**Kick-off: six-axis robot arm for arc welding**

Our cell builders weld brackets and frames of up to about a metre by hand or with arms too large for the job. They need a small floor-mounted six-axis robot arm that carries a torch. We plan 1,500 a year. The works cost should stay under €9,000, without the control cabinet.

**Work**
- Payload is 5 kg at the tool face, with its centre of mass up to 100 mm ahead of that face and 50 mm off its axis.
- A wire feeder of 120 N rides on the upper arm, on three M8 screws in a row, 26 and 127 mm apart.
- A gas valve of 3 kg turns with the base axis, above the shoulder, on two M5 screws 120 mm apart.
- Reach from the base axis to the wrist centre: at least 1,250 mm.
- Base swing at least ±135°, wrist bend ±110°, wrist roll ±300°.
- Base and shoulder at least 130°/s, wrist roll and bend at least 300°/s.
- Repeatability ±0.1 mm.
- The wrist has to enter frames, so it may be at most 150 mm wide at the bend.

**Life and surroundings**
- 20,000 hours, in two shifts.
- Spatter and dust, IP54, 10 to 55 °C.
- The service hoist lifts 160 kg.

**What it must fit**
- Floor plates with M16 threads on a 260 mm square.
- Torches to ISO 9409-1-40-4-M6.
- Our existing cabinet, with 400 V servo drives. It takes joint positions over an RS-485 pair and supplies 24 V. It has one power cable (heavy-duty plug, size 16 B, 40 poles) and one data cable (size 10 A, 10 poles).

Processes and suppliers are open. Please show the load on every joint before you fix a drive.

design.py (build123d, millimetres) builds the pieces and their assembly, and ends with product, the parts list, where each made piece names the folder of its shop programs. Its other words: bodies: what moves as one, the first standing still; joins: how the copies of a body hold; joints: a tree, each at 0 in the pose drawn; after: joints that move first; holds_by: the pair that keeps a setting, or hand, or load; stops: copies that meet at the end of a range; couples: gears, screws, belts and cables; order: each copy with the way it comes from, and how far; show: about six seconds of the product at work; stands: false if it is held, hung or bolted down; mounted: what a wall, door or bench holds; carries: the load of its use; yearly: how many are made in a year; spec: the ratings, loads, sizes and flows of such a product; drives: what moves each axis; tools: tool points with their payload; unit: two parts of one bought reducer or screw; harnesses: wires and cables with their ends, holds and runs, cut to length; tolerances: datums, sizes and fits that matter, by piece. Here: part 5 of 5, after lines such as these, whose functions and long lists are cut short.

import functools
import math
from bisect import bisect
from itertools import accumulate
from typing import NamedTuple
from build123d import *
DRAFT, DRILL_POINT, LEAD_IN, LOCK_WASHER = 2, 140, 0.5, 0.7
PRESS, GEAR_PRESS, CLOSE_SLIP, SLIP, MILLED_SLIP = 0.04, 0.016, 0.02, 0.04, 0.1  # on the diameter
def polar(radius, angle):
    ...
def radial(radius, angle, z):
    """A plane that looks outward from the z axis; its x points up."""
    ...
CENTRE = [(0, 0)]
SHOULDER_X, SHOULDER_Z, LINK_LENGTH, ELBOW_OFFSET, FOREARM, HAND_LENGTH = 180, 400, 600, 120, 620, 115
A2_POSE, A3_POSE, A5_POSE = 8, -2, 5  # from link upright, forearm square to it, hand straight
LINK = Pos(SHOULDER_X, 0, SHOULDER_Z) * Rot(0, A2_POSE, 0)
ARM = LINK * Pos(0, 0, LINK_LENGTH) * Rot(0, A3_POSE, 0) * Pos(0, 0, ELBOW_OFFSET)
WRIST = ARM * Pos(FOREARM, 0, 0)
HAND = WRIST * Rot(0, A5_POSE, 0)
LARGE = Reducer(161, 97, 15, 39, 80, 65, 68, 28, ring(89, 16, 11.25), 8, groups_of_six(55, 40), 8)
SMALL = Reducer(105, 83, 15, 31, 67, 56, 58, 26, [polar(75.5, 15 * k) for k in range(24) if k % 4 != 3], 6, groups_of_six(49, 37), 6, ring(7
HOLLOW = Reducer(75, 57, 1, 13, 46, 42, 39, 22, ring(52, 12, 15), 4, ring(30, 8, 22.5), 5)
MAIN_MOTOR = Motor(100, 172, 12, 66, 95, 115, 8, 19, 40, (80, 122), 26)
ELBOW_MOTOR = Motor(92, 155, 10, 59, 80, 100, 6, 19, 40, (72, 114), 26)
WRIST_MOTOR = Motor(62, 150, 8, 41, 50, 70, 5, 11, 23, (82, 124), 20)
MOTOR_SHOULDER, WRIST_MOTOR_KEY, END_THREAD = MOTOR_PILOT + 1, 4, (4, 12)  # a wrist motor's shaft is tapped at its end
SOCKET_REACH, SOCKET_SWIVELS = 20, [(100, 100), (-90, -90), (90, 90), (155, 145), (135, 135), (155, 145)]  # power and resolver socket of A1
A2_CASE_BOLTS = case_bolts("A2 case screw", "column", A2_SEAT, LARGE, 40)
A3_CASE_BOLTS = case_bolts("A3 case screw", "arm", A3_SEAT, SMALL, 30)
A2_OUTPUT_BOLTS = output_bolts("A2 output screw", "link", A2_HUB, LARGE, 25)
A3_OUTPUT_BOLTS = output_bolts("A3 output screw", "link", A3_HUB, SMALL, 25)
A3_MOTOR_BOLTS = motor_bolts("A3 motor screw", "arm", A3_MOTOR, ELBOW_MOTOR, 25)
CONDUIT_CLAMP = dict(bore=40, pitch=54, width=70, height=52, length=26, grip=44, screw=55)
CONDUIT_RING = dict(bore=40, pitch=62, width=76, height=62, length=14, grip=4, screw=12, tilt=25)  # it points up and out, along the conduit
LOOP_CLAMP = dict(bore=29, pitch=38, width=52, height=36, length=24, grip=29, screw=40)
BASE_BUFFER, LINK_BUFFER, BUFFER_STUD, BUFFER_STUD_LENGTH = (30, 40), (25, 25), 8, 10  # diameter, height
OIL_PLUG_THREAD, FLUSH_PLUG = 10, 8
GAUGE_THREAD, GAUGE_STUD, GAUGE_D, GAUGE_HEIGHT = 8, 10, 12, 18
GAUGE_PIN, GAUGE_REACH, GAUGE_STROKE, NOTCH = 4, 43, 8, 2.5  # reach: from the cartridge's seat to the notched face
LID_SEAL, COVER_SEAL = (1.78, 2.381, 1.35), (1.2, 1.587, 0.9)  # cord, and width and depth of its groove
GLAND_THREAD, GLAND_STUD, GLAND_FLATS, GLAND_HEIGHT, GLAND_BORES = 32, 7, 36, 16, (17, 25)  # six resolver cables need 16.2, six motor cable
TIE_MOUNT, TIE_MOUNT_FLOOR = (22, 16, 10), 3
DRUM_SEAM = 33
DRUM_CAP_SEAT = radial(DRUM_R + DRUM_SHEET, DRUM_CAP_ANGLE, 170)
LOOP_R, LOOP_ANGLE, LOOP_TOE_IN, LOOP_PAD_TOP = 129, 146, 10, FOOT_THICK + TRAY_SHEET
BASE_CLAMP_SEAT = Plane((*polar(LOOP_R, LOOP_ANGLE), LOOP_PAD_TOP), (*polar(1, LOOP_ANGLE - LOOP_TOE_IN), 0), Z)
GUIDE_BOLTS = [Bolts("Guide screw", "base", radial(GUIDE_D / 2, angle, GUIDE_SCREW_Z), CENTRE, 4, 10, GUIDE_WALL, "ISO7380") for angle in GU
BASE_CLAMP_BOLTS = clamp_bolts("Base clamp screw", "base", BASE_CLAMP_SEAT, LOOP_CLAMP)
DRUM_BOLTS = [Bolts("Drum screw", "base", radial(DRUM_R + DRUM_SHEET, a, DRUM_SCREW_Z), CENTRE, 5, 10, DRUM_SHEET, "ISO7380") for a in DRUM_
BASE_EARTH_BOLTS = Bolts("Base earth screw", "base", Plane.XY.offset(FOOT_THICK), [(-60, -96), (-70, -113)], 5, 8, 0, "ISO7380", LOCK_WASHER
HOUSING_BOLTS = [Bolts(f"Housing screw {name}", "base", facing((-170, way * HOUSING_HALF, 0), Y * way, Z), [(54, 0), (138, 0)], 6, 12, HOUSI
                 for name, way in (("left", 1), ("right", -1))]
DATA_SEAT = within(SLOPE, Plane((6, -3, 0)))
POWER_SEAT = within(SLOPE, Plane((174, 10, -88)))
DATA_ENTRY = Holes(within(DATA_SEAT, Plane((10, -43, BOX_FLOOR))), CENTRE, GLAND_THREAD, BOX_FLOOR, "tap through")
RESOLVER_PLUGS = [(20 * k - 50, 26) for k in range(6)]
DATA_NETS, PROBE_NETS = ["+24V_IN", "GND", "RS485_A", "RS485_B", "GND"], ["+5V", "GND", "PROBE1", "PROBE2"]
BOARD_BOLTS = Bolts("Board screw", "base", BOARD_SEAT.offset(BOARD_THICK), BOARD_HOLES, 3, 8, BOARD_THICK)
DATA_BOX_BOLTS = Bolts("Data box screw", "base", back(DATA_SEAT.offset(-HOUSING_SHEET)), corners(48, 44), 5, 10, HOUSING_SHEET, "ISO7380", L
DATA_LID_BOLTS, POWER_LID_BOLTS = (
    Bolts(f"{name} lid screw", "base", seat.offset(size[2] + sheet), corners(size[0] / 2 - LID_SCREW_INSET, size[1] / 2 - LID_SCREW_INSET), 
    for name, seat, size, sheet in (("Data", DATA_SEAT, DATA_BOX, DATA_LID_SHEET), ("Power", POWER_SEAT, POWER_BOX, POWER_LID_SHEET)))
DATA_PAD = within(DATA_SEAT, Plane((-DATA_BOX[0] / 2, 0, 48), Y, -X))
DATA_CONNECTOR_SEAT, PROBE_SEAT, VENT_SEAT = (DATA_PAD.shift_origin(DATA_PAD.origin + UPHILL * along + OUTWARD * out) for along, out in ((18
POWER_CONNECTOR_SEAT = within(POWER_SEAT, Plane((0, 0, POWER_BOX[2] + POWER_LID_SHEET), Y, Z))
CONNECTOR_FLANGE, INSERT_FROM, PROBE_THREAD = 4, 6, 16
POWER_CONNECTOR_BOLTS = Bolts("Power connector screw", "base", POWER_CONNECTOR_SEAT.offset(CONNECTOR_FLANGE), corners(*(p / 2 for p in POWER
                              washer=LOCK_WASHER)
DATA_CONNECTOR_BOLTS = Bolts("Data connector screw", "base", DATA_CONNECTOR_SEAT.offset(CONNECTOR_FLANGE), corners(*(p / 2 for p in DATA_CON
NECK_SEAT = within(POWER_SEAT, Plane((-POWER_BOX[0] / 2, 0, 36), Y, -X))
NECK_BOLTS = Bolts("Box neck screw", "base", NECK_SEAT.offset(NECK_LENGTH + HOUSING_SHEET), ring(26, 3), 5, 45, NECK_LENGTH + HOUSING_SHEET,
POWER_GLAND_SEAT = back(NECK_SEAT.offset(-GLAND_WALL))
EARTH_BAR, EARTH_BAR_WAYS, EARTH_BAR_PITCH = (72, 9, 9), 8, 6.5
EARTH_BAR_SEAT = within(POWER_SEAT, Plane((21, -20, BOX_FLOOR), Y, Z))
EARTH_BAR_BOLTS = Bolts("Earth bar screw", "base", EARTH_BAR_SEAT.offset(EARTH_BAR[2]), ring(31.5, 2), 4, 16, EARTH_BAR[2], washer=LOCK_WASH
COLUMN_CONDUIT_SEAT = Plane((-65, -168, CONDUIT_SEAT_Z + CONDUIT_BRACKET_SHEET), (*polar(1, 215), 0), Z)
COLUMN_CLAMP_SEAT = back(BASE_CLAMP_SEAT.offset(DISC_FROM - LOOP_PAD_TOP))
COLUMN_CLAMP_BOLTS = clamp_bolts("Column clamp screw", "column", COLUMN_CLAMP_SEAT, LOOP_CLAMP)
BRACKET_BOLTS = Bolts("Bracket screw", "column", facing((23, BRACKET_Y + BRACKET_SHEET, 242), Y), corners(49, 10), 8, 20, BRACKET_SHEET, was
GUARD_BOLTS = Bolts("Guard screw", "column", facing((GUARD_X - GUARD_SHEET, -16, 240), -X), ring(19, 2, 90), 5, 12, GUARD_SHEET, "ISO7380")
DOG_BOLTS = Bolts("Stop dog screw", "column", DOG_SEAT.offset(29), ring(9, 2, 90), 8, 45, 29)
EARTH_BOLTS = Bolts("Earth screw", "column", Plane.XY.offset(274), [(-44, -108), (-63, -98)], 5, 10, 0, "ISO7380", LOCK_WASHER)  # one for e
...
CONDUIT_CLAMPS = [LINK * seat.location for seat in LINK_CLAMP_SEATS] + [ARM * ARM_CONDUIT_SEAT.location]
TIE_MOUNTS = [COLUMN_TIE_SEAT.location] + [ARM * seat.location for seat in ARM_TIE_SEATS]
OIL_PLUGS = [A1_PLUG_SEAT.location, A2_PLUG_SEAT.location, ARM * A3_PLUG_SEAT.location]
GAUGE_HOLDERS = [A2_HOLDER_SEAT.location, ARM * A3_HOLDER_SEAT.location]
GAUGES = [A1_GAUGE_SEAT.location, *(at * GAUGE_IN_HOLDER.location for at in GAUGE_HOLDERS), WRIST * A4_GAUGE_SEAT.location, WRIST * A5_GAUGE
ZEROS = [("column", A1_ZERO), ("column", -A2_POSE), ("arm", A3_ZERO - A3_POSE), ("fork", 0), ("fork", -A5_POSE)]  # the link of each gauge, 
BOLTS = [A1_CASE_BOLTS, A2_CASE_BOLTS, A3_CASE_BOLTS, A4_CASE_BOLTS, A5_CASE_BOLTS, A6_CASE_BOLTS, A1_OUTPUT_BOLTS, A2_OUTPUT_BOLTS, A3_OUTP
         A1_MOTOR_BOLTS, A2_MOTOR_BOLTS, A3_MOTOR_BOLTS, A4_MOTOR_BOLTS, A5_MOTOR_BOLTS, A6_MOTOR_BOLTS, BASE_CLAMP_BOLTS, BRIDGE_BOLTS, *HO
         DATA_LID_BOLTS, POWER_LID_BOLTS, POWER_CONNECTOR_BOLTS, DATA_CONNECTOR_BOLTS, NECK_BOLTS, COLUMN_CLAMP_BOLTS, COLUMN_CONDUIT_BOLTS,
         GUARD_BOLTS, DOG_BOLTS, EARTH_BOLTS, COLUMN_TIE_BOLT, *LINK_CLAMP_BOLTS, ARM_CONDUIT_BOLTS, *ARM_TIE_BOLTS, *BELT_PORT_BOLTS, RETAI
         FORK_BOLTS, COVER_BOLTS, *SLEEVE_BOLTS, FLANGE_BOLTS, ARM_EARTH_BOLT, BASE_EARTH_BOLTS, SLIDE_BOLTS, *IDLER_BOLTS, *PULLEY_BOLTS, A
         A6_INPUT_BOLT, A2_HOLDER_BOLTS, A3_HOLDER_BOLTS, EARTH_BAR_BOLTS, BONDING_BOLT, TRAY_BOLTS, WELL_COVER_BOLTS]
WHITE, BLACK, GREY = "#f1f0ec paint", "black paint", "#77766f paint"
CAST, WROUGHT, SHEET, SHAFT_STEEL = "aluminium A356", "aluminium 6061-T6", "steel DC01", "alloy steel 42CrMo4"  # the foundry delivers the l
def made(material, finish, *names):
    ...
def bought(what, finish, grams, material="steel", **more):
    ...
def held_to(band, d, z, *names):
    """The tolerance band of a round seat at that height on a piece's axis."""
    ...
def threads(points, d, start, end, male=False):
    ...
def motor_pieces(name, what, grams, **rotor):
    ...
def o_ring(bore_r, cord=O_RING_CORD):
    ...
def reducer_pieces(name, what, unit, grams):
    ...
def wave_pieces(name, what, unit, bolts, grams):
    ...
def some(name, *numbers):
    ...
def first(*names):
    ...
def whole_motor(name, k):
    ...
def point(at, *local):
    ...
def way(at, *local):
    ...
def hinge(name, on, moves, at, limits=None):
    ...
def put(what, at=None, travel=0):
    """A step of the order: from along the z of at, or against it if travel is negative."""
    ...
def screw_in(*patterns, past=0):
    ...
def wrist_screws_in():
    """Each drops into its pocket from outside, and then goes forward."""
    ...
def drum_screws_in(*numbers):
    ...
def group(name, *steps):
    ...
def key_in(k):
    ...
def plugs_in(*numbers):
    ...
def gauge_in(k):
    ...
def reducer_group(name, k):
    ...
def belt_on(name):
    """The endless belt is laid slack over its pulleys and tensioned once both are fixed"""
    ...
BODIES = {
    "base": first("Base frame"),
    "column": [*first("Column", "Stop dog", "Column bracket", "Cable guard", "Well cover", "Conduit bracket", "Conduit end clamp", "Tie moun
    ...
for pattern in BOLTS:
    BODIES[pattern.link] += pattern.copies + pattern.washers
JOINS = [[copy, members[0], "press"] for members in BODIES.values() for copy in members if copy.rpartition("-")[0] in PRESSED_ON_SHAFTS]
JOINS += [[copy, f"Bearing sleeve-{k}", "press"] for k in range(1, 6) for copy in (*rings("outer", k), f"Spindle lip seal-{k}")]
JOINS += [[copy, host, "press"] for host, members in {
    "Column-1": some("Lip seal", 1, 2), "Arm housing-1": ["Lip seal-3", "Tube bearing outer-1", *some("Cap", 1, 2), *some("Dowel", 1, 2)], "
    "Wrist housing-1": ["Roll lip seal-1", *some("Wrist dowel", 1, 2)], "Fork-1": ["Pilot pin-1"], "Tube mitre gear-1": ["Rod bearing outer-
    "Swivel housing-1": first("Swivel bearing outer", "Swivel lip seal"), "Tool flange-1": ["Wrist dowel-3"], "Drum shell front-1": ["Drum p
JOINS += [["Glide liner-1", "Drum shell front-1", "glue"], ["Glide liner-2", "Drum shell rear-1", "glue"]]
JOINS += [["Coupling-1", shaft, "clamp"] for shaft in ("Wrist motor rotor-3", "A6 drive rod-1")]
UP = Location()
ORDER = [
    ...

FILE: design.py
    # cartridge 3 and the pilot pin centre the swivel before its output screws are tightened
    group("wrist", put("Fork-1"), *(put(f"Wrist buffer-{k}", at, 14) for k, at in enumerate(WRIST_BUFFERS, 1)),
          put("@shafts", SHAFTS, -80), put("@swivel", SHAFTS, 110), *(put(f"@cartridge {k}", INPUT_SHAFT, 50) for k in (3, 2, 1)), *screw_in(*SLEEVE_BOLTS[:4]),
          put("Idler slide-1", INPUT_SHAFT, 30), put(first("Idler hub", "Idler wheel"), INPUT_SHAFT, 30), *screw_in(SLIDE_BOLTS, IDLER_BOLTS[1]), belt_on("A6 wrist belt"),
          put("Idler spacer-1", INPUT_SHAFT, 30), put(first("Eccentric hub", "Eccentric wheel"), INPUT_SHAFT, 30), *screw_in(IDLER_BOLTS[0]),
          put("@A5 input", INPUT_SHAFT, 95), *screw_in(A5_INPUT_BOLT, past=25), put("Pilot pin-1", INPUT_SHAFT, -25),
          *screw_in(A5_OUTPUT_BOLTS), belt_on("A5 wrist belt"), put("@cover", INPUT_SHAFT, 15), put("@neck", SHAFTS, -560), *screw_in(COVER_BOLTS, FORK_BOLTS),
          put("@roll drive", SHAFTS, -540), *screw_in(A4_OUTPUT_BOLTS), put("Roll lip seal-1", SHAFTS, -480), *plugs_in(7, 8), gauge_in(4), gauge_in(5)),
    # arm
    reducer_group("Elbow", 1),
    group("A4 tube", put("A4 drive tube-1"), put("A4 circlip-1", SHAFTS, -45), put(first("Tube bearing inner", "Tube bearing outer"), SHAFTS, -40), put("Pulley spacer-1", SHAFTS, -35),
          key_in(7), key_in(8), put("A4 tube pulley-1", SHAFTS, -15)),
    *(group(f"{axis} motor", put(whole_motor("Wrist", k)), put(f"{axis} motor pulley-1", SHAFTS, 25), put(f"End washer-{k}", SHAFTS, 5), *screw_in(PULLEY_BOLTS[k - 1]))
      for k, axis in ((1, "A4"), (2, "A5"))),
    group("A6 motor", put(whole_motor("Wrist", 3)), put("Coupling-1", SHAFTS, 25)),
    group("arm", put("Arm housing-1"), put("@Elbow reducer 1", A3_AT, -120), put("Lip seal-3", A3_AT, 60), put(whole_motor("Elbow", 1), A3_AT, 90), *screw_in(A3_CASE_BOLTS, ARM_EARTH_BOLT),
          *screw_in(A3_MOTOR_BOLTS, past=ELBOW_MOTOR.length),
          put("@wrist", SHAFTS, 460), *wrist_screws_in(), put("@A4 tube", SHAFTS, -490),
          *({"put": [f"Bearing retainer-{k}"], "path": [way(ARM, 0, y, 0), way(ARM, -60, 0, 0)]} for k, y in ((1, 4.5), (2, -4.5))), *screw_in(RETAINER_BOLTS, past=50),
          put("A5 circlip-2", SHAFTS, -45), key_in(6), put("A5 tube pulley-1", SHAFTS, -45), put("Set screw-1", SET_SCREW_AT, 110), put("Bearing spacer-1", SHAFTS, -30),
          put(first("Plate bearing inner", "Plate bearing outer"), SHAFTS, -25), belt_on("A4 motor belt"), belt_on("A5 motor belt"), put(some("Dowel", 1, 2), SHAFTS, -15),
          put("Motor plate-1", SHAFTS, -30), *screw_in(PLATE_BOLTS), put("Motor adaptor-1", SHAFTS, -40), *(put(f"@A{axis} motor", SHAFTS, -50) for axis in (6, 4, 5)),
          *screw_in(A4_MOTOR_BOLTS, A5_MOTOR_BOLTS, A6_MOTOR_BOLTS, past=WRIST_MOTOR.length),
          *screw_in(*BELT_PORT_BOLTS, COUPLING_PORT_BOLT), put(some("Cap", 1, 2), ARM, 15), put("Oil plug-3", OIL_PLUGS[2], 12), *plugs_in(4),
          put("Gauge holder-2", GAUGE_HOLDERS[1], 10), *screw_in(A3_HOLDER_BOLTS), gauge_in(3),
          put("Conduit clamp-3", CONDUIT_CLAMPS[2], 20), put(some("Tie mount", 2, 3), A3_AT, 12), *screw_in(ARM_CONDUIT_BOLTS, *ARM_TIE_BOLTS)),
    put("@arm", A3_AT, 40), *screw_in(A3_OUTPUT_BOLTS),
    # connection boxes, then the covers over the harness
    group("power lid", put("Power lid-1"), put(first("Power connector", "Power insert"), POWER_SEAT.location, 10), *screw_in(POWER_CONNECTOR_BOLTS)),
    group("power box", put("Power box-1"), {"put": ["Power gland-1"], "path": [way(POWER_GLAND_SEAT.location, 0, 0, 12), way(POWER_SEAT.location, 0, 0, 70)]},
          put("Earth bar-1", POWER_SEAT.location, 80), *screw_in(EARTH_BAR_BOLTS)),
    group("boxes", put("Connection housing-1"), put("Data box-1", DATA_SEAT.location, 20), put("Box neck-1", NECK_SEAT.location, -20), put("@power box", NECK_SEAT.location, -20),
          *screw_in(DATA_BOX_BOLTS, NECK_BOLTS), put("Data gland-1", DATA_SEAT.location, 90), put("Resolver board-1", DATA_SEAT.location, 80), *screw_in(BOARD_BOLTS),
          put(first("Data connector", "Data insert"), DATA_PAD.location, 10), put(first("Probe socket", "Vent plug"), DATA_PAD.location, 15), *screw_in(DATA_CONNECTOR_BOLTS)),
    put("@boxes", ALONG, -90), *screw_in(*HOUSING_BOLTS),
    # the A1 loop is laid and clamped while the drum is open all round
    *({"put": these, "path": [[0, 0, lift], [*polar(150, LOOP_ANGLE - 90), 0]]}
      for these, lift in ((["Loop clamp-1"], 20), (["Loop clamp-2"], -10), (BASE_CLAMP_BOLTS.copies, 50), (COLUMN_CLAMP_BOLTS.copies, -50))),
    *(group(f"{name} shell", put(f"Drum shell {name}-1"), put(f"Glide liner-{k}", radial(1, DRUM_SEAM + angle, 0).location, -180)) for name, k, angle in (("front", 1, -90), ("rear", 2, 90))),
    {**put("@rear shell", ALONG, 180), "turn": {"at": [0, 0, 0], "axis": [0, 0, 1], "angle": -90 - DRUM_SEAM}}, *drum_screws_in(1, 2, 3),
    put(first("Power lid seal", "Data lid seal"), DATA_SEAT.location, 20),
    put("@power lid", POWER_SEAT.location, 20), put("Data lid-1", DATA_SEAT.location, 20), put("Cable guard-1", ALONG, -80), put("Column bracket-1", A2_AT, 240),
    put("@front shell", radial(1, DRUM_SEAM - 90, 0).location, 180), *drum_screws_in(4, 5, 6, 7), put("Drum plug-1", DRUM_CAP_SEAT.location, 10), put("Stop dog-1", UP, -20),
    *screw_in(DOG_BOLTS, POWER_LID_BOLTS, DATA_LID_BOLTS, GUARD_BOLTS, BRACKET_BOLTS),
]


def resolver_nets(axis):
    return ["EXC_A", "EXC_B", f"SIN{axis}_P", f"SIN{axis}_N", f"COS{axis}_P", f"COS{axis}_N", f"TEMP{axis}", "GND"]


def motor_end(axis, k, plug):
    """The plug on the power socket (k = 0) or the resolver socket (k = 1) of that axis' motor."""
    name, motor, number = ("Main", MAIN_MOTOR, axis) if axis < 3 else ("Elbow", ELBOW_MOTOR, 1) if axis == 3 else ("Wrist", WRIST_MOTOR, axis - 3)
    at = SOCKETS[axis - 1][k].location
    return {"on": f"{name} motor socket-{2 * number - 1 + k}", "by": plug, "at": point(at, SOCKET_REACH, 0, motor.socket_d / 2 + 5), "out": way(at, 1, 0, 0), "keyed": f"coding ring and label A{axis}"}


def earth_end(bolts, k, out):
    at = bolts.places[k - 1]
    return {"on": bolts.copies[k - 1], "by": f"ring M{bolts.d}", "at": point(at, 0, 0, LOCK_WASHER), "out": out, "row": way(at)}


def clamp_hold(copy, at, clamp):
    return {"by": copy, "at": point(at, 0, 0, clamp["height"] / 2), "along": way(at, 0, *polar(1, clamp.get("tilt", 0)))}

def gland_hold(copy, seat):
    return {"by": copy, "at": point(seat.location, 0, 0, (GLAND_HEIGHT - GLAND_STUD) / 2), "along": way(seat.location)}


def tie_hold(k, bundle):
    return {"tie": f"Tie mount-{k}", "at": point(TIE_MOUNTS[k - 1], 0, 0, TIE_MOUNT[2] + bundle / 2), "along": way(TIE_MOUNTS[k - 1], 0, 1, 0)}


def breakout(frame, at, along):
    return {"at": point(frame, *at), "along": way(frame, *along)}


def led(frame, *points):
    return [point(frame, *p) for p in points]


def tied(*via):
    return {"via": list(via), "cover": "ties"}


def in_drum(*points):
    """Points as radius, angle and height."""
    return led(UP, *((*polar(r, angle), z) for r, angle, z in points))


def motor_cores(axis, amps):
    return zip((f"A{axis} {net}" for net in ("U", "V", "W", "BRAKE+", "BRAKE-", "PE")), ("brown", "black", "grey", "red", "blue", "green-yellow"), (amps, amps, amps, 0.7, 0.7, 0))


def motor_cables(axis, amps, plug):
    signal = zip(resolver_nets(axis), ("white", "brown", "green", "yellow", "grey", "pink", "blue", "red"))
    return [{"kind": f"6x{MOTOR_CORE} screened robot cable", "from": "jackets", "to": f"motor {axis}",
             "cores": [[net, str(6 * axis - 6 + k), MOTOR_PINS[plug][k - 1], colour, load] for k, (net, colour, load) in enumerate(motor_cores(axis, amps), 1)]},
            {"kind": "4x2x0.14 screened robot cable", "d": 5.4, "from": f"input {axis}", "to": f"resolver {axis}",
             "cores": [[net, str(k), str(k), colour, 0.05] for k, (net, colour) in enumerate(signal, 1)]}]


def motor_tails(axis, amps):
    """Behind the gland a motor cable's cores go on singly, the earth core to the bar."""
    return [[net, f"jackets.{6 * axis - 6 + k}", f"power.{5 * axis - 5 + k}" if k < 6 else f"earth bar.{axis}", f"{MOTOR_CORE} mm2 {colour} flex", load]
            for k, (net, colour, load) in enumerate(motor_cores(axis, amps), 1)]


def box_lead(name, socket, ref, at, nets, length, *points):
    """Twisted wires from a socket in the data box's wall to the board."""
    return {"name": name, "after": "Probe socket-1",
            "ends": {"wall": {"on": socket, "by": "solder", "at": point(at), "out": way(at, 0, 0, -1), "row": way(at, 1, 0, 0), "pitch": 3}, "board": {"board": "Resolver board-1", "ref": ref}},
            "runs": [{"via": ["wall", length, *led(DATA_AT, *points), "board"], "cover": "twisted"}],
            "wires": [[net, f"wall.{k}", f"board.{k}", f"AWG24 {colour}", 0.3] for k, (net, colour) in enumerate(zip(nets, ("red", "black", "yellow", "green", "blue")), 1)]}


# The cabinet holds the drives, the 24 V supply, the brake outputs and the two-channel stop circuit, which takes the power off drives and brakes. It is left out.
# Power connector: for each axis three phases at up to 400 V from its drive (A1, A2: 3.5 A, 10 A peak; A3: 2.4 A, 7 A; A4 to A6: 1 A, 3 A), earth, and
#   24 V at 0.7 A for the brake, in one screened cable to the motor's power socket. The drives guard the motors by current and by winding sensor.
# Earth: the connector's leading earth contact feeds a bar in the power box, and this the motors' earth cores. Wires of 4 mm2 go on from bar to base, base to column
#   and column to arm, each end under a screw of its own. A second conductor, of 16 mm2, comes from the cabinet to the bonding screw on the foot.
#   Serrated washers bond boxes, lids and housing to the base. Each screen is clamped all round, in its box's gland and in the motor's plug.
# Data connector: 24 V at 0.3 A and RS-485, to J7 of the resolver board, which has a 1 A fuse and makes its own 5 V and 3.3 V.
# Resolver board: J1 to J6 excite and read the resolvers and the winding sensors, by one screened cable each; J8 serves the socket of the zeroing probe.
DATA_AT, POWER_AT = DATA_SEAT.location, POWER_CONNECTOR_SEAT.location
MOTOR_CORE, EARTH_WIRE = 0.75, "4 mm2 green-yellow flex"  # EN 60204-1: for flexed power cable, and for an earth wire that runs unprotected
MOTOR_PINS = {"M23 6": ("1", "2", "6", "4", "5", "PE"), "M17 6": ("1", "2", "3", "4", "5", "PE")}  # U, V, W, brake + and -, earth; the M23 insert 5+PE has its earth in the third place
AXES = {1: (3.5, "M23 6", "M23 8"), 2: (3.5, "M23 6", "M23 8"), 3: (2.4, "M23 6", "M23 8"), **dict.fromkeys((4, 5, 6), (1, "M17 6", "M12 8"))}
HARNESSES = [
    {"name": "Cable set", "after": "Loop clamp-2",
     "ends": {"power": {"on": "Power connector-1", "drawn": "Power insert-1", "by": "heavy-duty 40", "amps": 16, "fitted_in_place": True,
                        "at": point(POWER_AT, 0, 0, INSERT_FROM), "out": way(POWER_AT, 0, 0, -1), "row": way(POWER_AT, 1, 0, 0)},
              "jackets": {"by": "strip", "at": point(POWER_GLAND_SEAT.location, 0, 0, GLAND_HEIGHT + 3), "along": way(NECK_SEAT.location)},
              "earth bar": {"on": "Earth bar-1", "by": "ferrule", "pitch": EARTH_BAR_PITCH, "at": point(EARTH_BAR_SEAT.location, 0, EARTH_BAR[1] / 2, EARTH_BAR[2] / 2),
                            "out": way(EARTH_BAR_SEAT.location, 0, 1, 0), "row": way(EARTH_BAR_SEAT.location, 1, 0, 0)},
              **{f"earth {k}": earth_end(EARTH_BOLTS, k, [-0.8, -0.6, 0]) for k in (1, 2)}, **{f"base earth {k}": earth_end(BASE_EARTH_BOLTS, k, [-0.8, 0.6, 0]) for k in (1, 2)},
              "arm earth": earth_end(ARM_EARTH_BOLT, 1, way(ARM, 1, 0, 0)),
              **{f"input {axis}": {"board": "Resolver board-1", "ref": f"J{axis}", "keyed": f"label A{axis} and length", "fitted_in_place": True} for axis in AXES},
              **{f"{name} {axis}": motor_end(axis, k, row[1 + k]) for axis, row in AXES.items() for k, name in enumerate(("motor", "resolver"))}},
     "holds": {"fan": gland_hold("Data gland-1", DATA_ENTRY.at), "entry": gland_hold("Power gland-1", POWER_GLAND_SEAT), "meet": breakout(UP, (-146, -8, 60), (0.55, 0.8, -0.15)),
               "base": clamp_hold("Loop clamp-1", BASE_CLAMP_SEAT.location, LOOP_CLAMP), "column": clamp_hold("Loop clamp-2", COLUMN_CLAMP_SEAT.location, LOOP_CLAMP),
               "slot": breakout(UP, (-130, -10, 224), (0.2, -0.8, 0.55)), "arch": breakout(UP, (-102, -8, 334), (-0.1, 1, 0)), "column tie": tie_hold(1, 12),
               "conduit start": clamp_hold("Conduit end clamp-1", COLUMN_CONDUIT_SEAT.location, CONDUIT_RING),
               **{name: clamp_hold(f"Conduit clamp-{k}", CONDUIT_CLAMPS[k - 1], CONDUIT_CLAMP) for k, name in enumerate(("lower", "upper", "conduit end"), 1)},
               "forearm tie": tie_hold(2, 24), "flank tie": tie_hold(3, 21), "rear": breakout(ARM, (-73, 76, -62), (-0.66, -0.73, -0.12))},
     "runs": [["power", 170, *led(POWER_SEAT.location, (0, 22, 62), (2, 56, 46), (10, 30, 30)), "jackets"],  # the loop lets the lid lift by 80
              ["earth bar", 75, point(POWER_SEAT.location, -2, -22, 20), "jackets"],
              ["jackets", 14.5, "entry"], tied("entry", 175, "meet"),
              ["meet", 128, [-108, -52, 32], "base earth 1"], ["meet", 135, [-118, -62, 32], "base earth 2"],
              *([f"input {axis}", 150 + abs(x - 10) // 4, point(DATA_AT, 0.5 * x + 5, 4, 66), "fan"] for axis, (x, _) in enumerate(RESOLVER_PLUGS, 1)),
              tied("fan", 170, [-225, -34, 54], "meet", 93, "base"),
              ["base", 730, *in_drum((127, 115, 38), (125, 80, 37), (122, 32, 40), (118, -6, 120), (122, 32, 200), (125, 80, 202), (127, 115, 202)), "column"],
              ["column", 96, "slot", 190, [-114, -72, 268], [-98, -120, 277], "conduit start"],
              ["slot", 175, [-108, -76, 272], [-82, -122, 282], "earth 1"], ["slot", 145, [-100, -66, 274], [-94, -102, 284], "earth 2"],
              tied("slot", 180, [-100, -62, 290], "arch", 165, [-96, 60, 312], "column tie"),
              *(["arch", length, [-98, 90, z - 90], [-84, 130, z - 50], end] for end, z, length in (("motor 1", 400, 255), ("resolver 1", 440, 265))),
              *(["column tie", 165, end] for end in ("motor 2", "resolver 2")),
              {"via": ["conduit start", 585, [-17, -226, 310], [36, -266, 342], [110, -290, 392], [174, -277, 456], [202, -243, 540], "lower", 62, "upper", 488,
                       *led(LINK, (-14, -216, 449), (-17, -220, 508), (2, -220, 567), (32, -208, 611), (75, -182, 645), (125, -138, 663)), "conduit end"], "cover": "conduit 30"},
              tied("conduit end", 91, "forearm tie", 275, *led(ARM, (170, 70, -48), (80, 100, -32)), "flank tie", 92, "rear"),
              ["forearm tie", 170, point(ARM, 180, 48, -92), "arm earth"],
              *(["forearm tie", length, point(ARM, 175, y, -66), end] for end, y, length in (("motor 3", 70, 170), ("resolver 3", 100, 205))),
              *([hold, length, f"{name} {axis}"] for axis, hold, *lengths in ((4, "flank tie", 110, 175), (5, "rear", 120, 155), (6, "rear", 84, 144))
                for name, length in zip(("motor", "resolver"), lengths))],
     "wires": [*(["PE", *ends, EARTH_WIRE, 0] for ends in (("power.PE", "earth bar.8"), ("earth bar.7", "base earth 2.1"), ("base earth 1.1", "earth 2.1"), ("earth 1.1", "arm earth.1"))),
               *(wire for axis, row in AXES.items() for wire in motor_tails(axis, row[0]))],
     "cables": [cable for axis, row in AXES.items() for cable in motor_cables(axis, *row[:2])]},
    box_lead("Data lead", "Data insert-1", "J7", DATA_CONNECTOR_SEAT.offset(INSERT_FROM).location, DATA_NETS, 70, (-56, 14, 46)),
    box_lead("Probe lead", "Probe socket-1", "J8", PROBE_SEAT.offset(-10).location, PROBE_NETS, 100, (-52, -22, 30), (-42, 8, 44)),
]

BEND_UNIT = "strain wave reducer size 20, 80:1, with crossed-roller bearing and input ball bearing"
GAUGE_UNIT = "gauge cartridge M8 with spring-returned pin"
product = {
    "name": "Six-axis industrial robot arm, 5 kg, for arc welding",
    "yearly": 1500,
    "pieces": {
        **made("ductile iron", WHITE, "Base frame"),
        **made(CAST, WHITE, "Column", "Link arm", "Arm housing", "Fork", "Swivel housing"),
        **made(CAST, BLACK, "Data box"), **made(CAST, GREY, "Power box"),
        **made(SHEET, BLACK, "Drum shell rear", "Drum shell front", "Connection housing", "Cable guard", "Well cover", "Data lid"), **made("mild steel S235", GREY, "Power lid"),
        **made("mild steel S235", "blackened steel", "Idler slide"),
        **made("mild steel S235", BLACK, "Conduit bracket"), **made("stainless steel 304", "stainless steel", "Column bracket"),
        **made("structural steel S355", WHITE, "Stop bridge"), **made("steel C45", WHITE, "Stop dog"), **made("steel C45", "blackened steel", "Gauge holder"),
        **made(WROUGHT, WHITE, "Motor plate", "Motor adaptor", "Wrist housing", "Wrist neck", "Fork cover"), **made(WROUGHT, BLACK, "Box neck"),
        **made("aluminium 7075-T6", "aluminium", "Wrist pulley", "A4 tube pulley", "A5 tube pulley", "A4 motor pulley", "A5 motor pulley"),
        **made("steel C45", "steel", "Bearing sleeve"), **made("bearing steel 100Cr6", "steel", "Seal runner"),
        **made(SHAFT_STEEL, "steel", "A4 drive tube", "A5 drive tube", "Long spindle", "Short spindle", "Bend spindle", "A5 input shaft"),
        **made(SHAFT_STEEL, "blackened steel", "Tool flange"), **made("hardened shaft steel", "steel", "A6 drive rod"),
        **made("free-cutting steel 11SMnPb30", "steel", "Bearing spacer", "Pulley spacer", "Pinion spacer"),
        **made("sintered bronze", "bronze", "Steady bush"), **made("FR4", "green", "Resolver board"),
        **made("PP", "black plastic", "Glide tray"), **made("PET", "black plastic", "Glide liner"), **made("HDPE", "black plastic", "Guide tube"),
        **motor_pieces("Main", "AC servo motor 400 V 1.5 kW 4.7 N m, 4500 rpm at most, with resolver, winding temperature sensor and 24 V brake 9 N m", (1500, 2000, 1500, 950, 150, 75)),
        **motor_pieces("Elbow", "AC servo motor 400 V 1 kW 2.6 N m, 5000 rpm at most, with resolver, winding temperature sensor and 24 V brake 4 N m", (1000, 1500, 1150, 650, 120, 75)),
        **motor_pieces("Wrist", "AC servo motor 400 V 400 W 0.64 N m, 6500 rpm at most, with resolver, winding temperature sensor and 24 V brake 1.3 N m", (420, 680, 450, 260, 70, 40),
                       threads=threads(CENTRE, END_THREAD[0], -WRIST_MOTOR.shaft, END_THREAD[1] - WRIST_MOTOR.shaft)),
        **reducer_pieces("Main", "cycloidal reducer 161:1, 600 N m, with angular-contact main bearings", LARGE, (3400, 4800, 250, 420)),
        **reducer_pieces("Elbow", "cycloidal reducer 105:1, 245 N m, with angular-contact main bearings", SMALL, (1700, 2500, 230, 280)),
        # the three wrist reducers come with cases to the robot maker's drawing
        **reducer_pieces("Roll", "hollow-shaft cycloidal reducer 75:1, 50 N m, with roller main bearings", HOLLOW, (720, 900, 200, 110)),
        **wave_pieces("Bend", BEND_UNIT, A5_UNIT, A5_OUTPUT_BOLTS, (320, 250, 90)), "Bend reducer bearing": bought(BEND_UNIT, "steel", 6),
        **wave_pieces("Flange", "strain wave reducer size 17, 50:1, with crossed-roller bearing", A6_UNIT, FLANGE_BOLTS, (380, 220, 80)),
        **{f"{name} bearing {part}": {"bought": f"BEARING {size}"} for name, size in (("Spindle", 6903), ("Plate", 6803), ("Tube", 6805)) for part in ("inner", "outer")},
        **{f"Swivel bearing {part}": bought("ball bearing 6807-2RS 35 x 47 x 7", "steel", grams) for part, grams in (("inner", 11), ("outer", 18))},
        **{f"Rod bearing {part}": bought("ball bearing 697-2RS 7 x 17 x 5", "steel", grams) for part, grams in (("inner", 1.5), ("outer", 3.8))},
        "Needle bearing": bought("needle bearing JTT-57, 5/16 x 1/2 x 7/16 inch, sealed and greased for life", "steel", 3.3),
        "Steady O-ring": {"bought": "ORING 10x1", "material": "rubber NBR"}, "Sleeve O-ring": o_ring(SLEEVE_D / 2, SMALL_CORD), "Pilot O-ring": o_ring(PILOT_GROOVE_D / 2, SMALL_CORD),
        "Coupling": bought("bellows coupling 25 x 30 with clamp hubs, 3 N m, bores 11 with keyway and 5/16 inch", "aluminium", 30, "aluminium"),
        **{f"{axis} circlip": bought(f"light spiral retaining ring for a {size} inch shaft", "blackened steel", grams, "spring steel", flexible=True)
           for axis, size, grams in (("A4", "1", 0.5), ("A5", "11/16", 0.2))},
        "Gauge cartridge": bought(GAUGE_UNIT, "stainless steel", 12, threads=threads(CENTRE, GAUGE_THREAD, 0, -GAUGE_STUD, True)), "Zeroing pin": bought(GAUGE_UNIT, "stainless steel", 5),
        **{name: bought(f"mitre gear module 1.25, 26 teeth, case-hardened, bore {round(bore, 1):g} {band} with flat", "steel", grams)
           for name, bore, band, grams in (("Mitre gear", GEAR_SEAT_D, "P6", 25), ("Tube mitre gear", TUBE_SEAT_D, "P6", 33), ("Rod mitre gear", ROD_SEAT_D, "N6", 32))},
        **{name: bought(f"toothed belt HTD {length}-5M-9", "black rubber", round(length / 30), "rubber CR") for name, length in (("A4 motor belt", 260), ("A5 motor belt", 250), ("A5 wrist belt", 350), ("A6 wrist belt", 270))},
        "Key": bought("parallel key DIN 6885 A 3 x 3 x 8", "steel", 0.5), "End washer": bought("shaft end washer 4.3 x 18 x 3", "zinc steel", 5.6),
        **{bolts.name.replace("screw", "lock washer"): bought(f"serrated lock washer for M{bolts.d}", "zinc steel", round(bolts.d ** 2 / 115, 1)) for bolts in BOLTS if bolts.washer},
        **{f"Idler {part}": bought("toothed idler HTD 5M, 14 teeth, on sealed ball bearings, bore 3", metal, grams, metal) for part, metal, grams in (("hub", "steel", 3), ("wheel", "aluminium", 7))},
        **{f"Eccentric {part}": bought("toothed tension idler HTD 5M, 22 teeth, on sealed ball bearings, hub 4.5 eccentric", metal, grams, metal)
           for part, metal, grams in (("hub", "steel", 26), ("wheel", "aluminium", 13))},
        "Idler spacer": bought("spacer sleeve 4.3 x 10 x 16", "steel", 8), "Bearing retainer": bought("wide washer 4.3 x 15 x 1.2", "zinc steel", 1.5),
        **{f"{name} seal": bought(f"endless sealing cord {seal[0]}", "black rubber", grams, "rubber NBR")
           for name, seal, grams in (("Deck", LID_SEAL, 0.6), ("Data lid", LID_SEAL, 1.8), ("Power lid", LID_SEAL, 1.2), ("Fork cover", COVER_SEAL, 0.6),
                                     ("Inner neck", LID_SEAL, 0.5), ("Outer neck", LID_SEAL, 0.7))},
        **{f"{name} gland": bought(f"EMC barrier cable gland M32 x 1.5, IP68, potted round a bundle of {bore}", "nickel", grams, "brass", threads=threads(CENTRE, GLAND_THREAD, 0, -GLAND_STUD, True))
           for name, bore, grams in zip(("Data", "Power"), GLAND_BORES, (85, 80))},
        "Earth bar": bought("earth bar, 8 screw terminals to 6 mm2", "brass", 42, "brass"),
        "Vent plug": bought("pressure equalising plug M16 x 1.5, IP67", "#d8d5c4 plastic", 4, "PA6", threads=threads(CENTRE, PROBE_THREAD, 0, -8, True)),
        "Set screw": {"bought": "ISO4026 M3x3"}, "Dowel": {"bought": "ISO2338 5x16"}, "Wrist dowel": {"bought": "ISO2338 4x10"}, "Pilot pin": bought("pull dowel ISO 8735 10 x 20", "steel", 11),
        "Lip seal": bought("radial shaft seal 32 x 47 x 7", "black rubber", 12, "rubber FKM"), "Roll lip seal": bought("radial shaft seal 32 x 72 x 8", "black rubber", 30, "rubber FKM"),
        **{f"{name} lip seal": bought(f"radial shaft seal {size}", "black rubber", grams, "rubber FKM")
           for name, size, grams in (("Spindle", "20 x 28 x 4", 2), ("Swivel", "35 x 47 x 4.5", 6), ("Carrier", "25 x 35 x 7", 7), ("Rod", "5/16 x 1/2 x 1/8 inch", 0.5))},
        **{f"{name} buffer": bought(f"polyurethane buffer {d} x {height}, 92 Shore A, with M{stud} stud", WHITE, grams, "TPU", threads=threads(CENTRE, stud, 0, -length, True))
           for name, d, height, stud, length, grams in (("Base", *BASE_BUFFER, BUFFER_STUD, BUFFER_STUD_LENGTH, 46), ("Stop", *LINK_BUFFER, BUFFER_STUD, BUFFER_STUD_LENGTH, 24),
                                                        ("Wrist", *WRIST_BUFFER, *WRIST_BUFFER_STUD, 4))},
        "Flush plug": bought("sealing screw plug M8 with hexagon socket", "zinc steel", 2.6, threads=threads(CENTRE, FLUSH_PLUG, 0, -FLUSH_PLUG, True)),
        "Oil plug": bought("screw plug M10 with sealing ring", "zinc steel", 10, threads=threads(CENTRE, OIL_PLUG_THREAD, 0, -8, True)),
        "Conduit clamp": bought("two-part conduit clamp 40", "black plastic", 45, "PA6"), "Conduit end clamp": bought("steel conduit clamp 40 on a tilting foot", "stainless steel", 80),
        "Loop clamp": bought("two-part cable clamp 29", "black plastic", 25, "PA6"), "Tie mount": bought("screw-on cable tie mount", "black plastic", 3, "PA6"),
        "Cap": bought("push-in cap 26", "black plastic", 6, "TPE"), "Drum plug": bought("push-in plug 16", "white plastic", 6, "TPE"),
        "Power connector": bought("heavy-duty bulkhead connector 16 B, 40 poles, 16 A 500 V", "aluminium", 190, "aluminium"),
        "Power insert": bought("heavy-duty bulkhead connector 16 B, 40 poles, 16 A 500 V", "#d8d5c4 plastic", 80, "PC"),
        "Data connector": bought("heavy-duty bulkhead connector 10 A size, 10 poles", "aluminium", 70, "aluminium"),
        "Data insert": bought("heavy-duty bulkhead connector 10 A size, 10 poles", "#d8d5c4 plastic", 30, "PC"),
        "Probe socket": bought("panel socket, 4 poles, with cap", "nickel", 30, "brass", threads=threads(CENTRE, PROBE_THREAD, 0, -10, True)),
        **{bolts.name: {"bought": f"{bolts.standard} M{bolts.d}x{bolts.length}"} for bolts in (*BOLTS, DRUM_BOLTS[0], GUIDE_BOLTS[0])},
        # these are painted with the robot
        **{bolts.name: {"bought": f"{bolts.standard} M{bolts.d}x{bolts.length}", "finish": WHITE}
           for bolts in (A2_CASE_BOLTS, A3_CASE_BOLTS, A4_CASE_BOLTS, A6_CASE_BOLTS, A2_OUTPUT_BOLTS, A3_OUTPUT_BOLTS, A5_OUTPUT_BOLTS, WRIST_BOLTS, FORK_BOLTS, COVER_BOLTS,
                         PLATE_BOLTS, *BELT_PORT_BOLTS)},
    },
    "bodies": BODIES,
    "joins": JOINS,
    "joints": [
        # the ranges are the controller's; A1 to A3 and A5 meet their buffers a little further on
        # Reaching over backward with A3 below -20, the controller stops A2 at -87, before the wrist motors meet guard or data box
        hinge("A1", "base", "column", A1_AT, [-155, 155]),
        hinge("A2", "column", "link", A2_AT, [-90 - A2_POSE, 155 - A2_POSE]),
        hinge("A3", "link", "arm", A3_AT, [-105 - A3_POSE, 68 - A3_POSE]),
        hinge("A4", "arm", "fork", SHAFTS * Pos(0, 0, FOREARM + A4_FACE), [-350, 350]),
        hinge("A5", "fork", "swivel", WRIST * A5_AXIS.location, [-A5_RANGE - A5_POSE, A5_RANGE - A5_POSE]),
        hinge("A6", "swivel", "flange", SLEEVES[4] * Pos(0, 0, A6_UNIT["face"]), [-350, 350]),
        hinge("A1 rotor", "column", "A1 rotor", MAIN_MOTORS[0]), hinge("A2 rotor", "column", "A2 rotor", MAIN_MOTORS[1]), hinge("A3 rotor", "arm", "A3 rotor", ELBOW_MOTOR_AT),
        hinge("A4 tube", "arm", "A4 tube", SHAFTS), hinge("A4 rotor", "arm", "A4 rotor", A4_MOTOR_AXIS * Pos(0, 0, ARM_REAR)),
        hinge("A5 input", "fork", "A5 input", INPUT_SHAFT), hinge("A5 spindle", "fork", "A5 spindle", LONG_SPINDLE),
        hinge("A5 tube", "fork", "A5 tube", WRIST * A5_PINION.location), hinge("A5 rotor", "arm", "A5 rotor", A5_MOTOR_AXIS * Pos(0, 0, ARM_REAR)),
        hinge("A6 input", "swivel", "A6 input", NOSE_SPINDLE), hinge("A6 idler", "swivel", "A6 idler", BEND_SPINDLE),
        # the A6 rotor runs in its motor on the arm, and its rod in the A5 tube; it is hinged on the fork, where its gear meshes
        hinge("A6 spindle", "fork", "A6 spindle", A6_SPINDLE), hinge("A6 rotor", "fork", "A6 rotor", WRIST * A6_PINION.location),
        hinge("A5 tensioner", "fork", "A5 tensioner", IDLERS[0]), hinge("A6 tensioner", "fork", "A6 tensioner", IDLERS[1]),
        *({**hinge(f"A{k} gauge", link, f"A{k} gauge", GAUGES[k - 1], [-GAUGE_STROKE, 0]), "type": "slide", "after": {f"A{k}": zero}, "holds_by": [f"Gauge cartridge-{k}", f"Zeroing pin-{k}"]}
          for k, (link, zero) in enumerate(ZEROS, 1)),
    ],
    "stops": [{"joint": f"A{k} gauge", "at": end, "between": [f"Zeroing pin-{k}", f"Gauge cartridge-{k}"]} for k in range(1, 6) for end in (-GAUGE_STROKE, 0)],
    # Each ratio holds while the other axes stand still. The motors of A5 and A6 also turn with A4, and that of A6 with A5
    "couples": [
        {"follows": "A1 rotor", "drive": "A1", "ratio": -LARGE.ratio, "between": first("Main reducer input", "Main reducer carrier"), "unit": True},
        {"follows": "A2 rotor", "drive": "A2", "ratio": LARGE.ratio, "between": ["Main reducer input-2", "Main reducer carrier-2"], "unit": True},
        {"follows": "A3 rotor", "drive": "A3", "ratio": -SMALL.ratio, "between": first("Elbow reducer input", "Elbow reducer carrier"), "unit": True},
        {"follows": "A4 tube", "drive": "A4", "ratio": -HOLLOW.ratio, "between": first("Roll reducer input", "Roll reducer carrier"), "unit": True},
        {"follows": "A4 rotor", "drive": "A4 tube", "ratio": A4_PULLEY_TEETH / PULLEY_TEETH, "between": first("A4 motor pulley", "A4 tube pulley"), "belt": "A4 motor belt-1"},
        {"follows": "A5 input", "drive": "A5", "ratio": -81, "between": first("Bend reducer wave generator", "Bend reducer case"), "unit": True},  # its case is the output
        {"follows": "A5 spindle", "drive": "A5 input", "ratio": 1, "between": some("Wrist pulley", 1, 2), "belt": "A5 wrist belt-1"},
        {"follows": "A5 tube", "drive": "A5 spindle", "ratio": -1, "between": first("Tube mitre gear", "Mitre gear")},
        {"follows": "A5 rotor", "drive": "A5 tube", "ratio": 1, "between": first("A5 motor pulley", "A5 tube pulley"), "belt": "A5 motor belt-1"},
        {"follows": "A6 input", "drive": "A6", "ratio": -50, "between": first("Flange reducer wave generator", "Flange reducer flexspline"), "unit": True},
        {"follows": "A6 idler", "drive": "A6 input", "ratio": -1, "between": some("Mitre gear", 3, 4)},
        {"follows": "A6 spindle", "drive": "A6 idler", "ratio": 1, "between": some("Wrist pulley", 3, 4), "belt": "A6 wrist belt-1"},
        {"follows": "A6 rotor", "drive": "A6 spindle", "ratio": -1, "between": ["Rod mitre gear-1", "Mitre gear-2"]},
        *({"follows": f"{axis} tensioner", "drive": f"{axis} spindle", "ratio": PULLEY_TEETH / teeth, "between": [wheel, f"Wrist pulley-{k}"], "belt": f"{axis} wrist belt-1"}
          for axis, wheel, teeth, k in (("A5", "Eccentric wheel-1", ECCENTRIC_TEETH, 1), ("A6", "Idler wheel-1", IDLER_TEETH, 3))),
    ],
    # A6 turns with A5 as well as with A4
    "drives": [{"joint": joint, "by": [f"{name} motor stator-{k}", f"{name} motor rotor-{k}"], "rated": rated, "peak": peak, "speed": speed, "brake": True, **more} for joint, name, k, rated, peak, speed, more in (
        ("A1", "Main", 1, 540, 1029, 154, {}), ("A2", "Main", 2, 540, 1029, 154, {}), ("A3", "Elbow", 1, 215, 600, 228, {}),
        ("A4", "Wrist", 1, 40, 100, 343, {}), ("A5", "Wrist", 2, 24, 51, 384, {"with": "A4"}), ("A6", "Wrist", 3, 16, 34, 721, {"with": "A4"}))],
    "tools": [{"on": "Tool flange-1", "at": point(HAND, HAND_LENGTH, 0, 0), "payload_kg": 5}],
    # the aluminium pulleys keep their grip on the steel seats when warm, and the A5 tube's gear against its own tooth thrust
    "tolerances": {**held_to("JS7", PULLEY_SEAT_D - PRESS, PULLEY_WIDTH / 2, "Wrist pulley"), **held_to("JS7", A4_JOURNAL - PRESS, PULLEY_WIDTH / 2, "A4 tube pulley"),
                   **held_to("js6", PULLEY_SEAT_D, INNER_PULLEY + PULLEY_WIDTH / 2, "Short spindle", "Bend spindle"),
                   **held_to("js6", PULLEY_SEAT_D, OUTER_PULLEY + PULLEY_WIDTH / 2, "Long spindle", "A5 input shaft"), **held_to("js6", A4_JOURNAL, A4_BELT_X, "A4 drive tube"),
                   **held_to("js6", TUBE_SEAT_D, A5_TUBE_X[1] - ROD_SEAL_ROOM, "A5 drive tube")},
    "harnesses": HARNESSES,
    "order": ORDER,
    "show": [{"move": {"A1": -45, "A2": 25, "A3": -5, "A4": 30, "A5": 55, "A6": -180}, "seconds": 1.5},
             {"move": {"A1": 0, "A2": 12, "A3": 14, "A4": 0, "A5": 52, "A6": 0}, "seconds": 1.2, "steady": True},
             {"move": {"A1": 45, "A2": 25, "A3": -5, "A4": -30, "A5": 55, "A6": 180}, "seconds": 1.2, "steady": True},
             {"move": {"A1": 20, "A2": -25, "A3": -20, "A4": 90, "A5": -80, "A6": 0}, "seconds": 1.3},
             {"move": {"A1": 0, "A2": 0, "A3": 0, "A4": 0, "A5": 0, "A6": 0}, "seconds": 1.1}],
    "carries": [{"on": ["Arm housing-1"], "newtons": 120}],  # the wire feeder
    "stands": False,
    "mounted": ["Base frame-1"],
    "spec": {"grams": 127000, "ip": 54, "celsius": [10, 55], "ambient": 55, "mates": [["Tool flange-1", "PCD 40"]]},
}
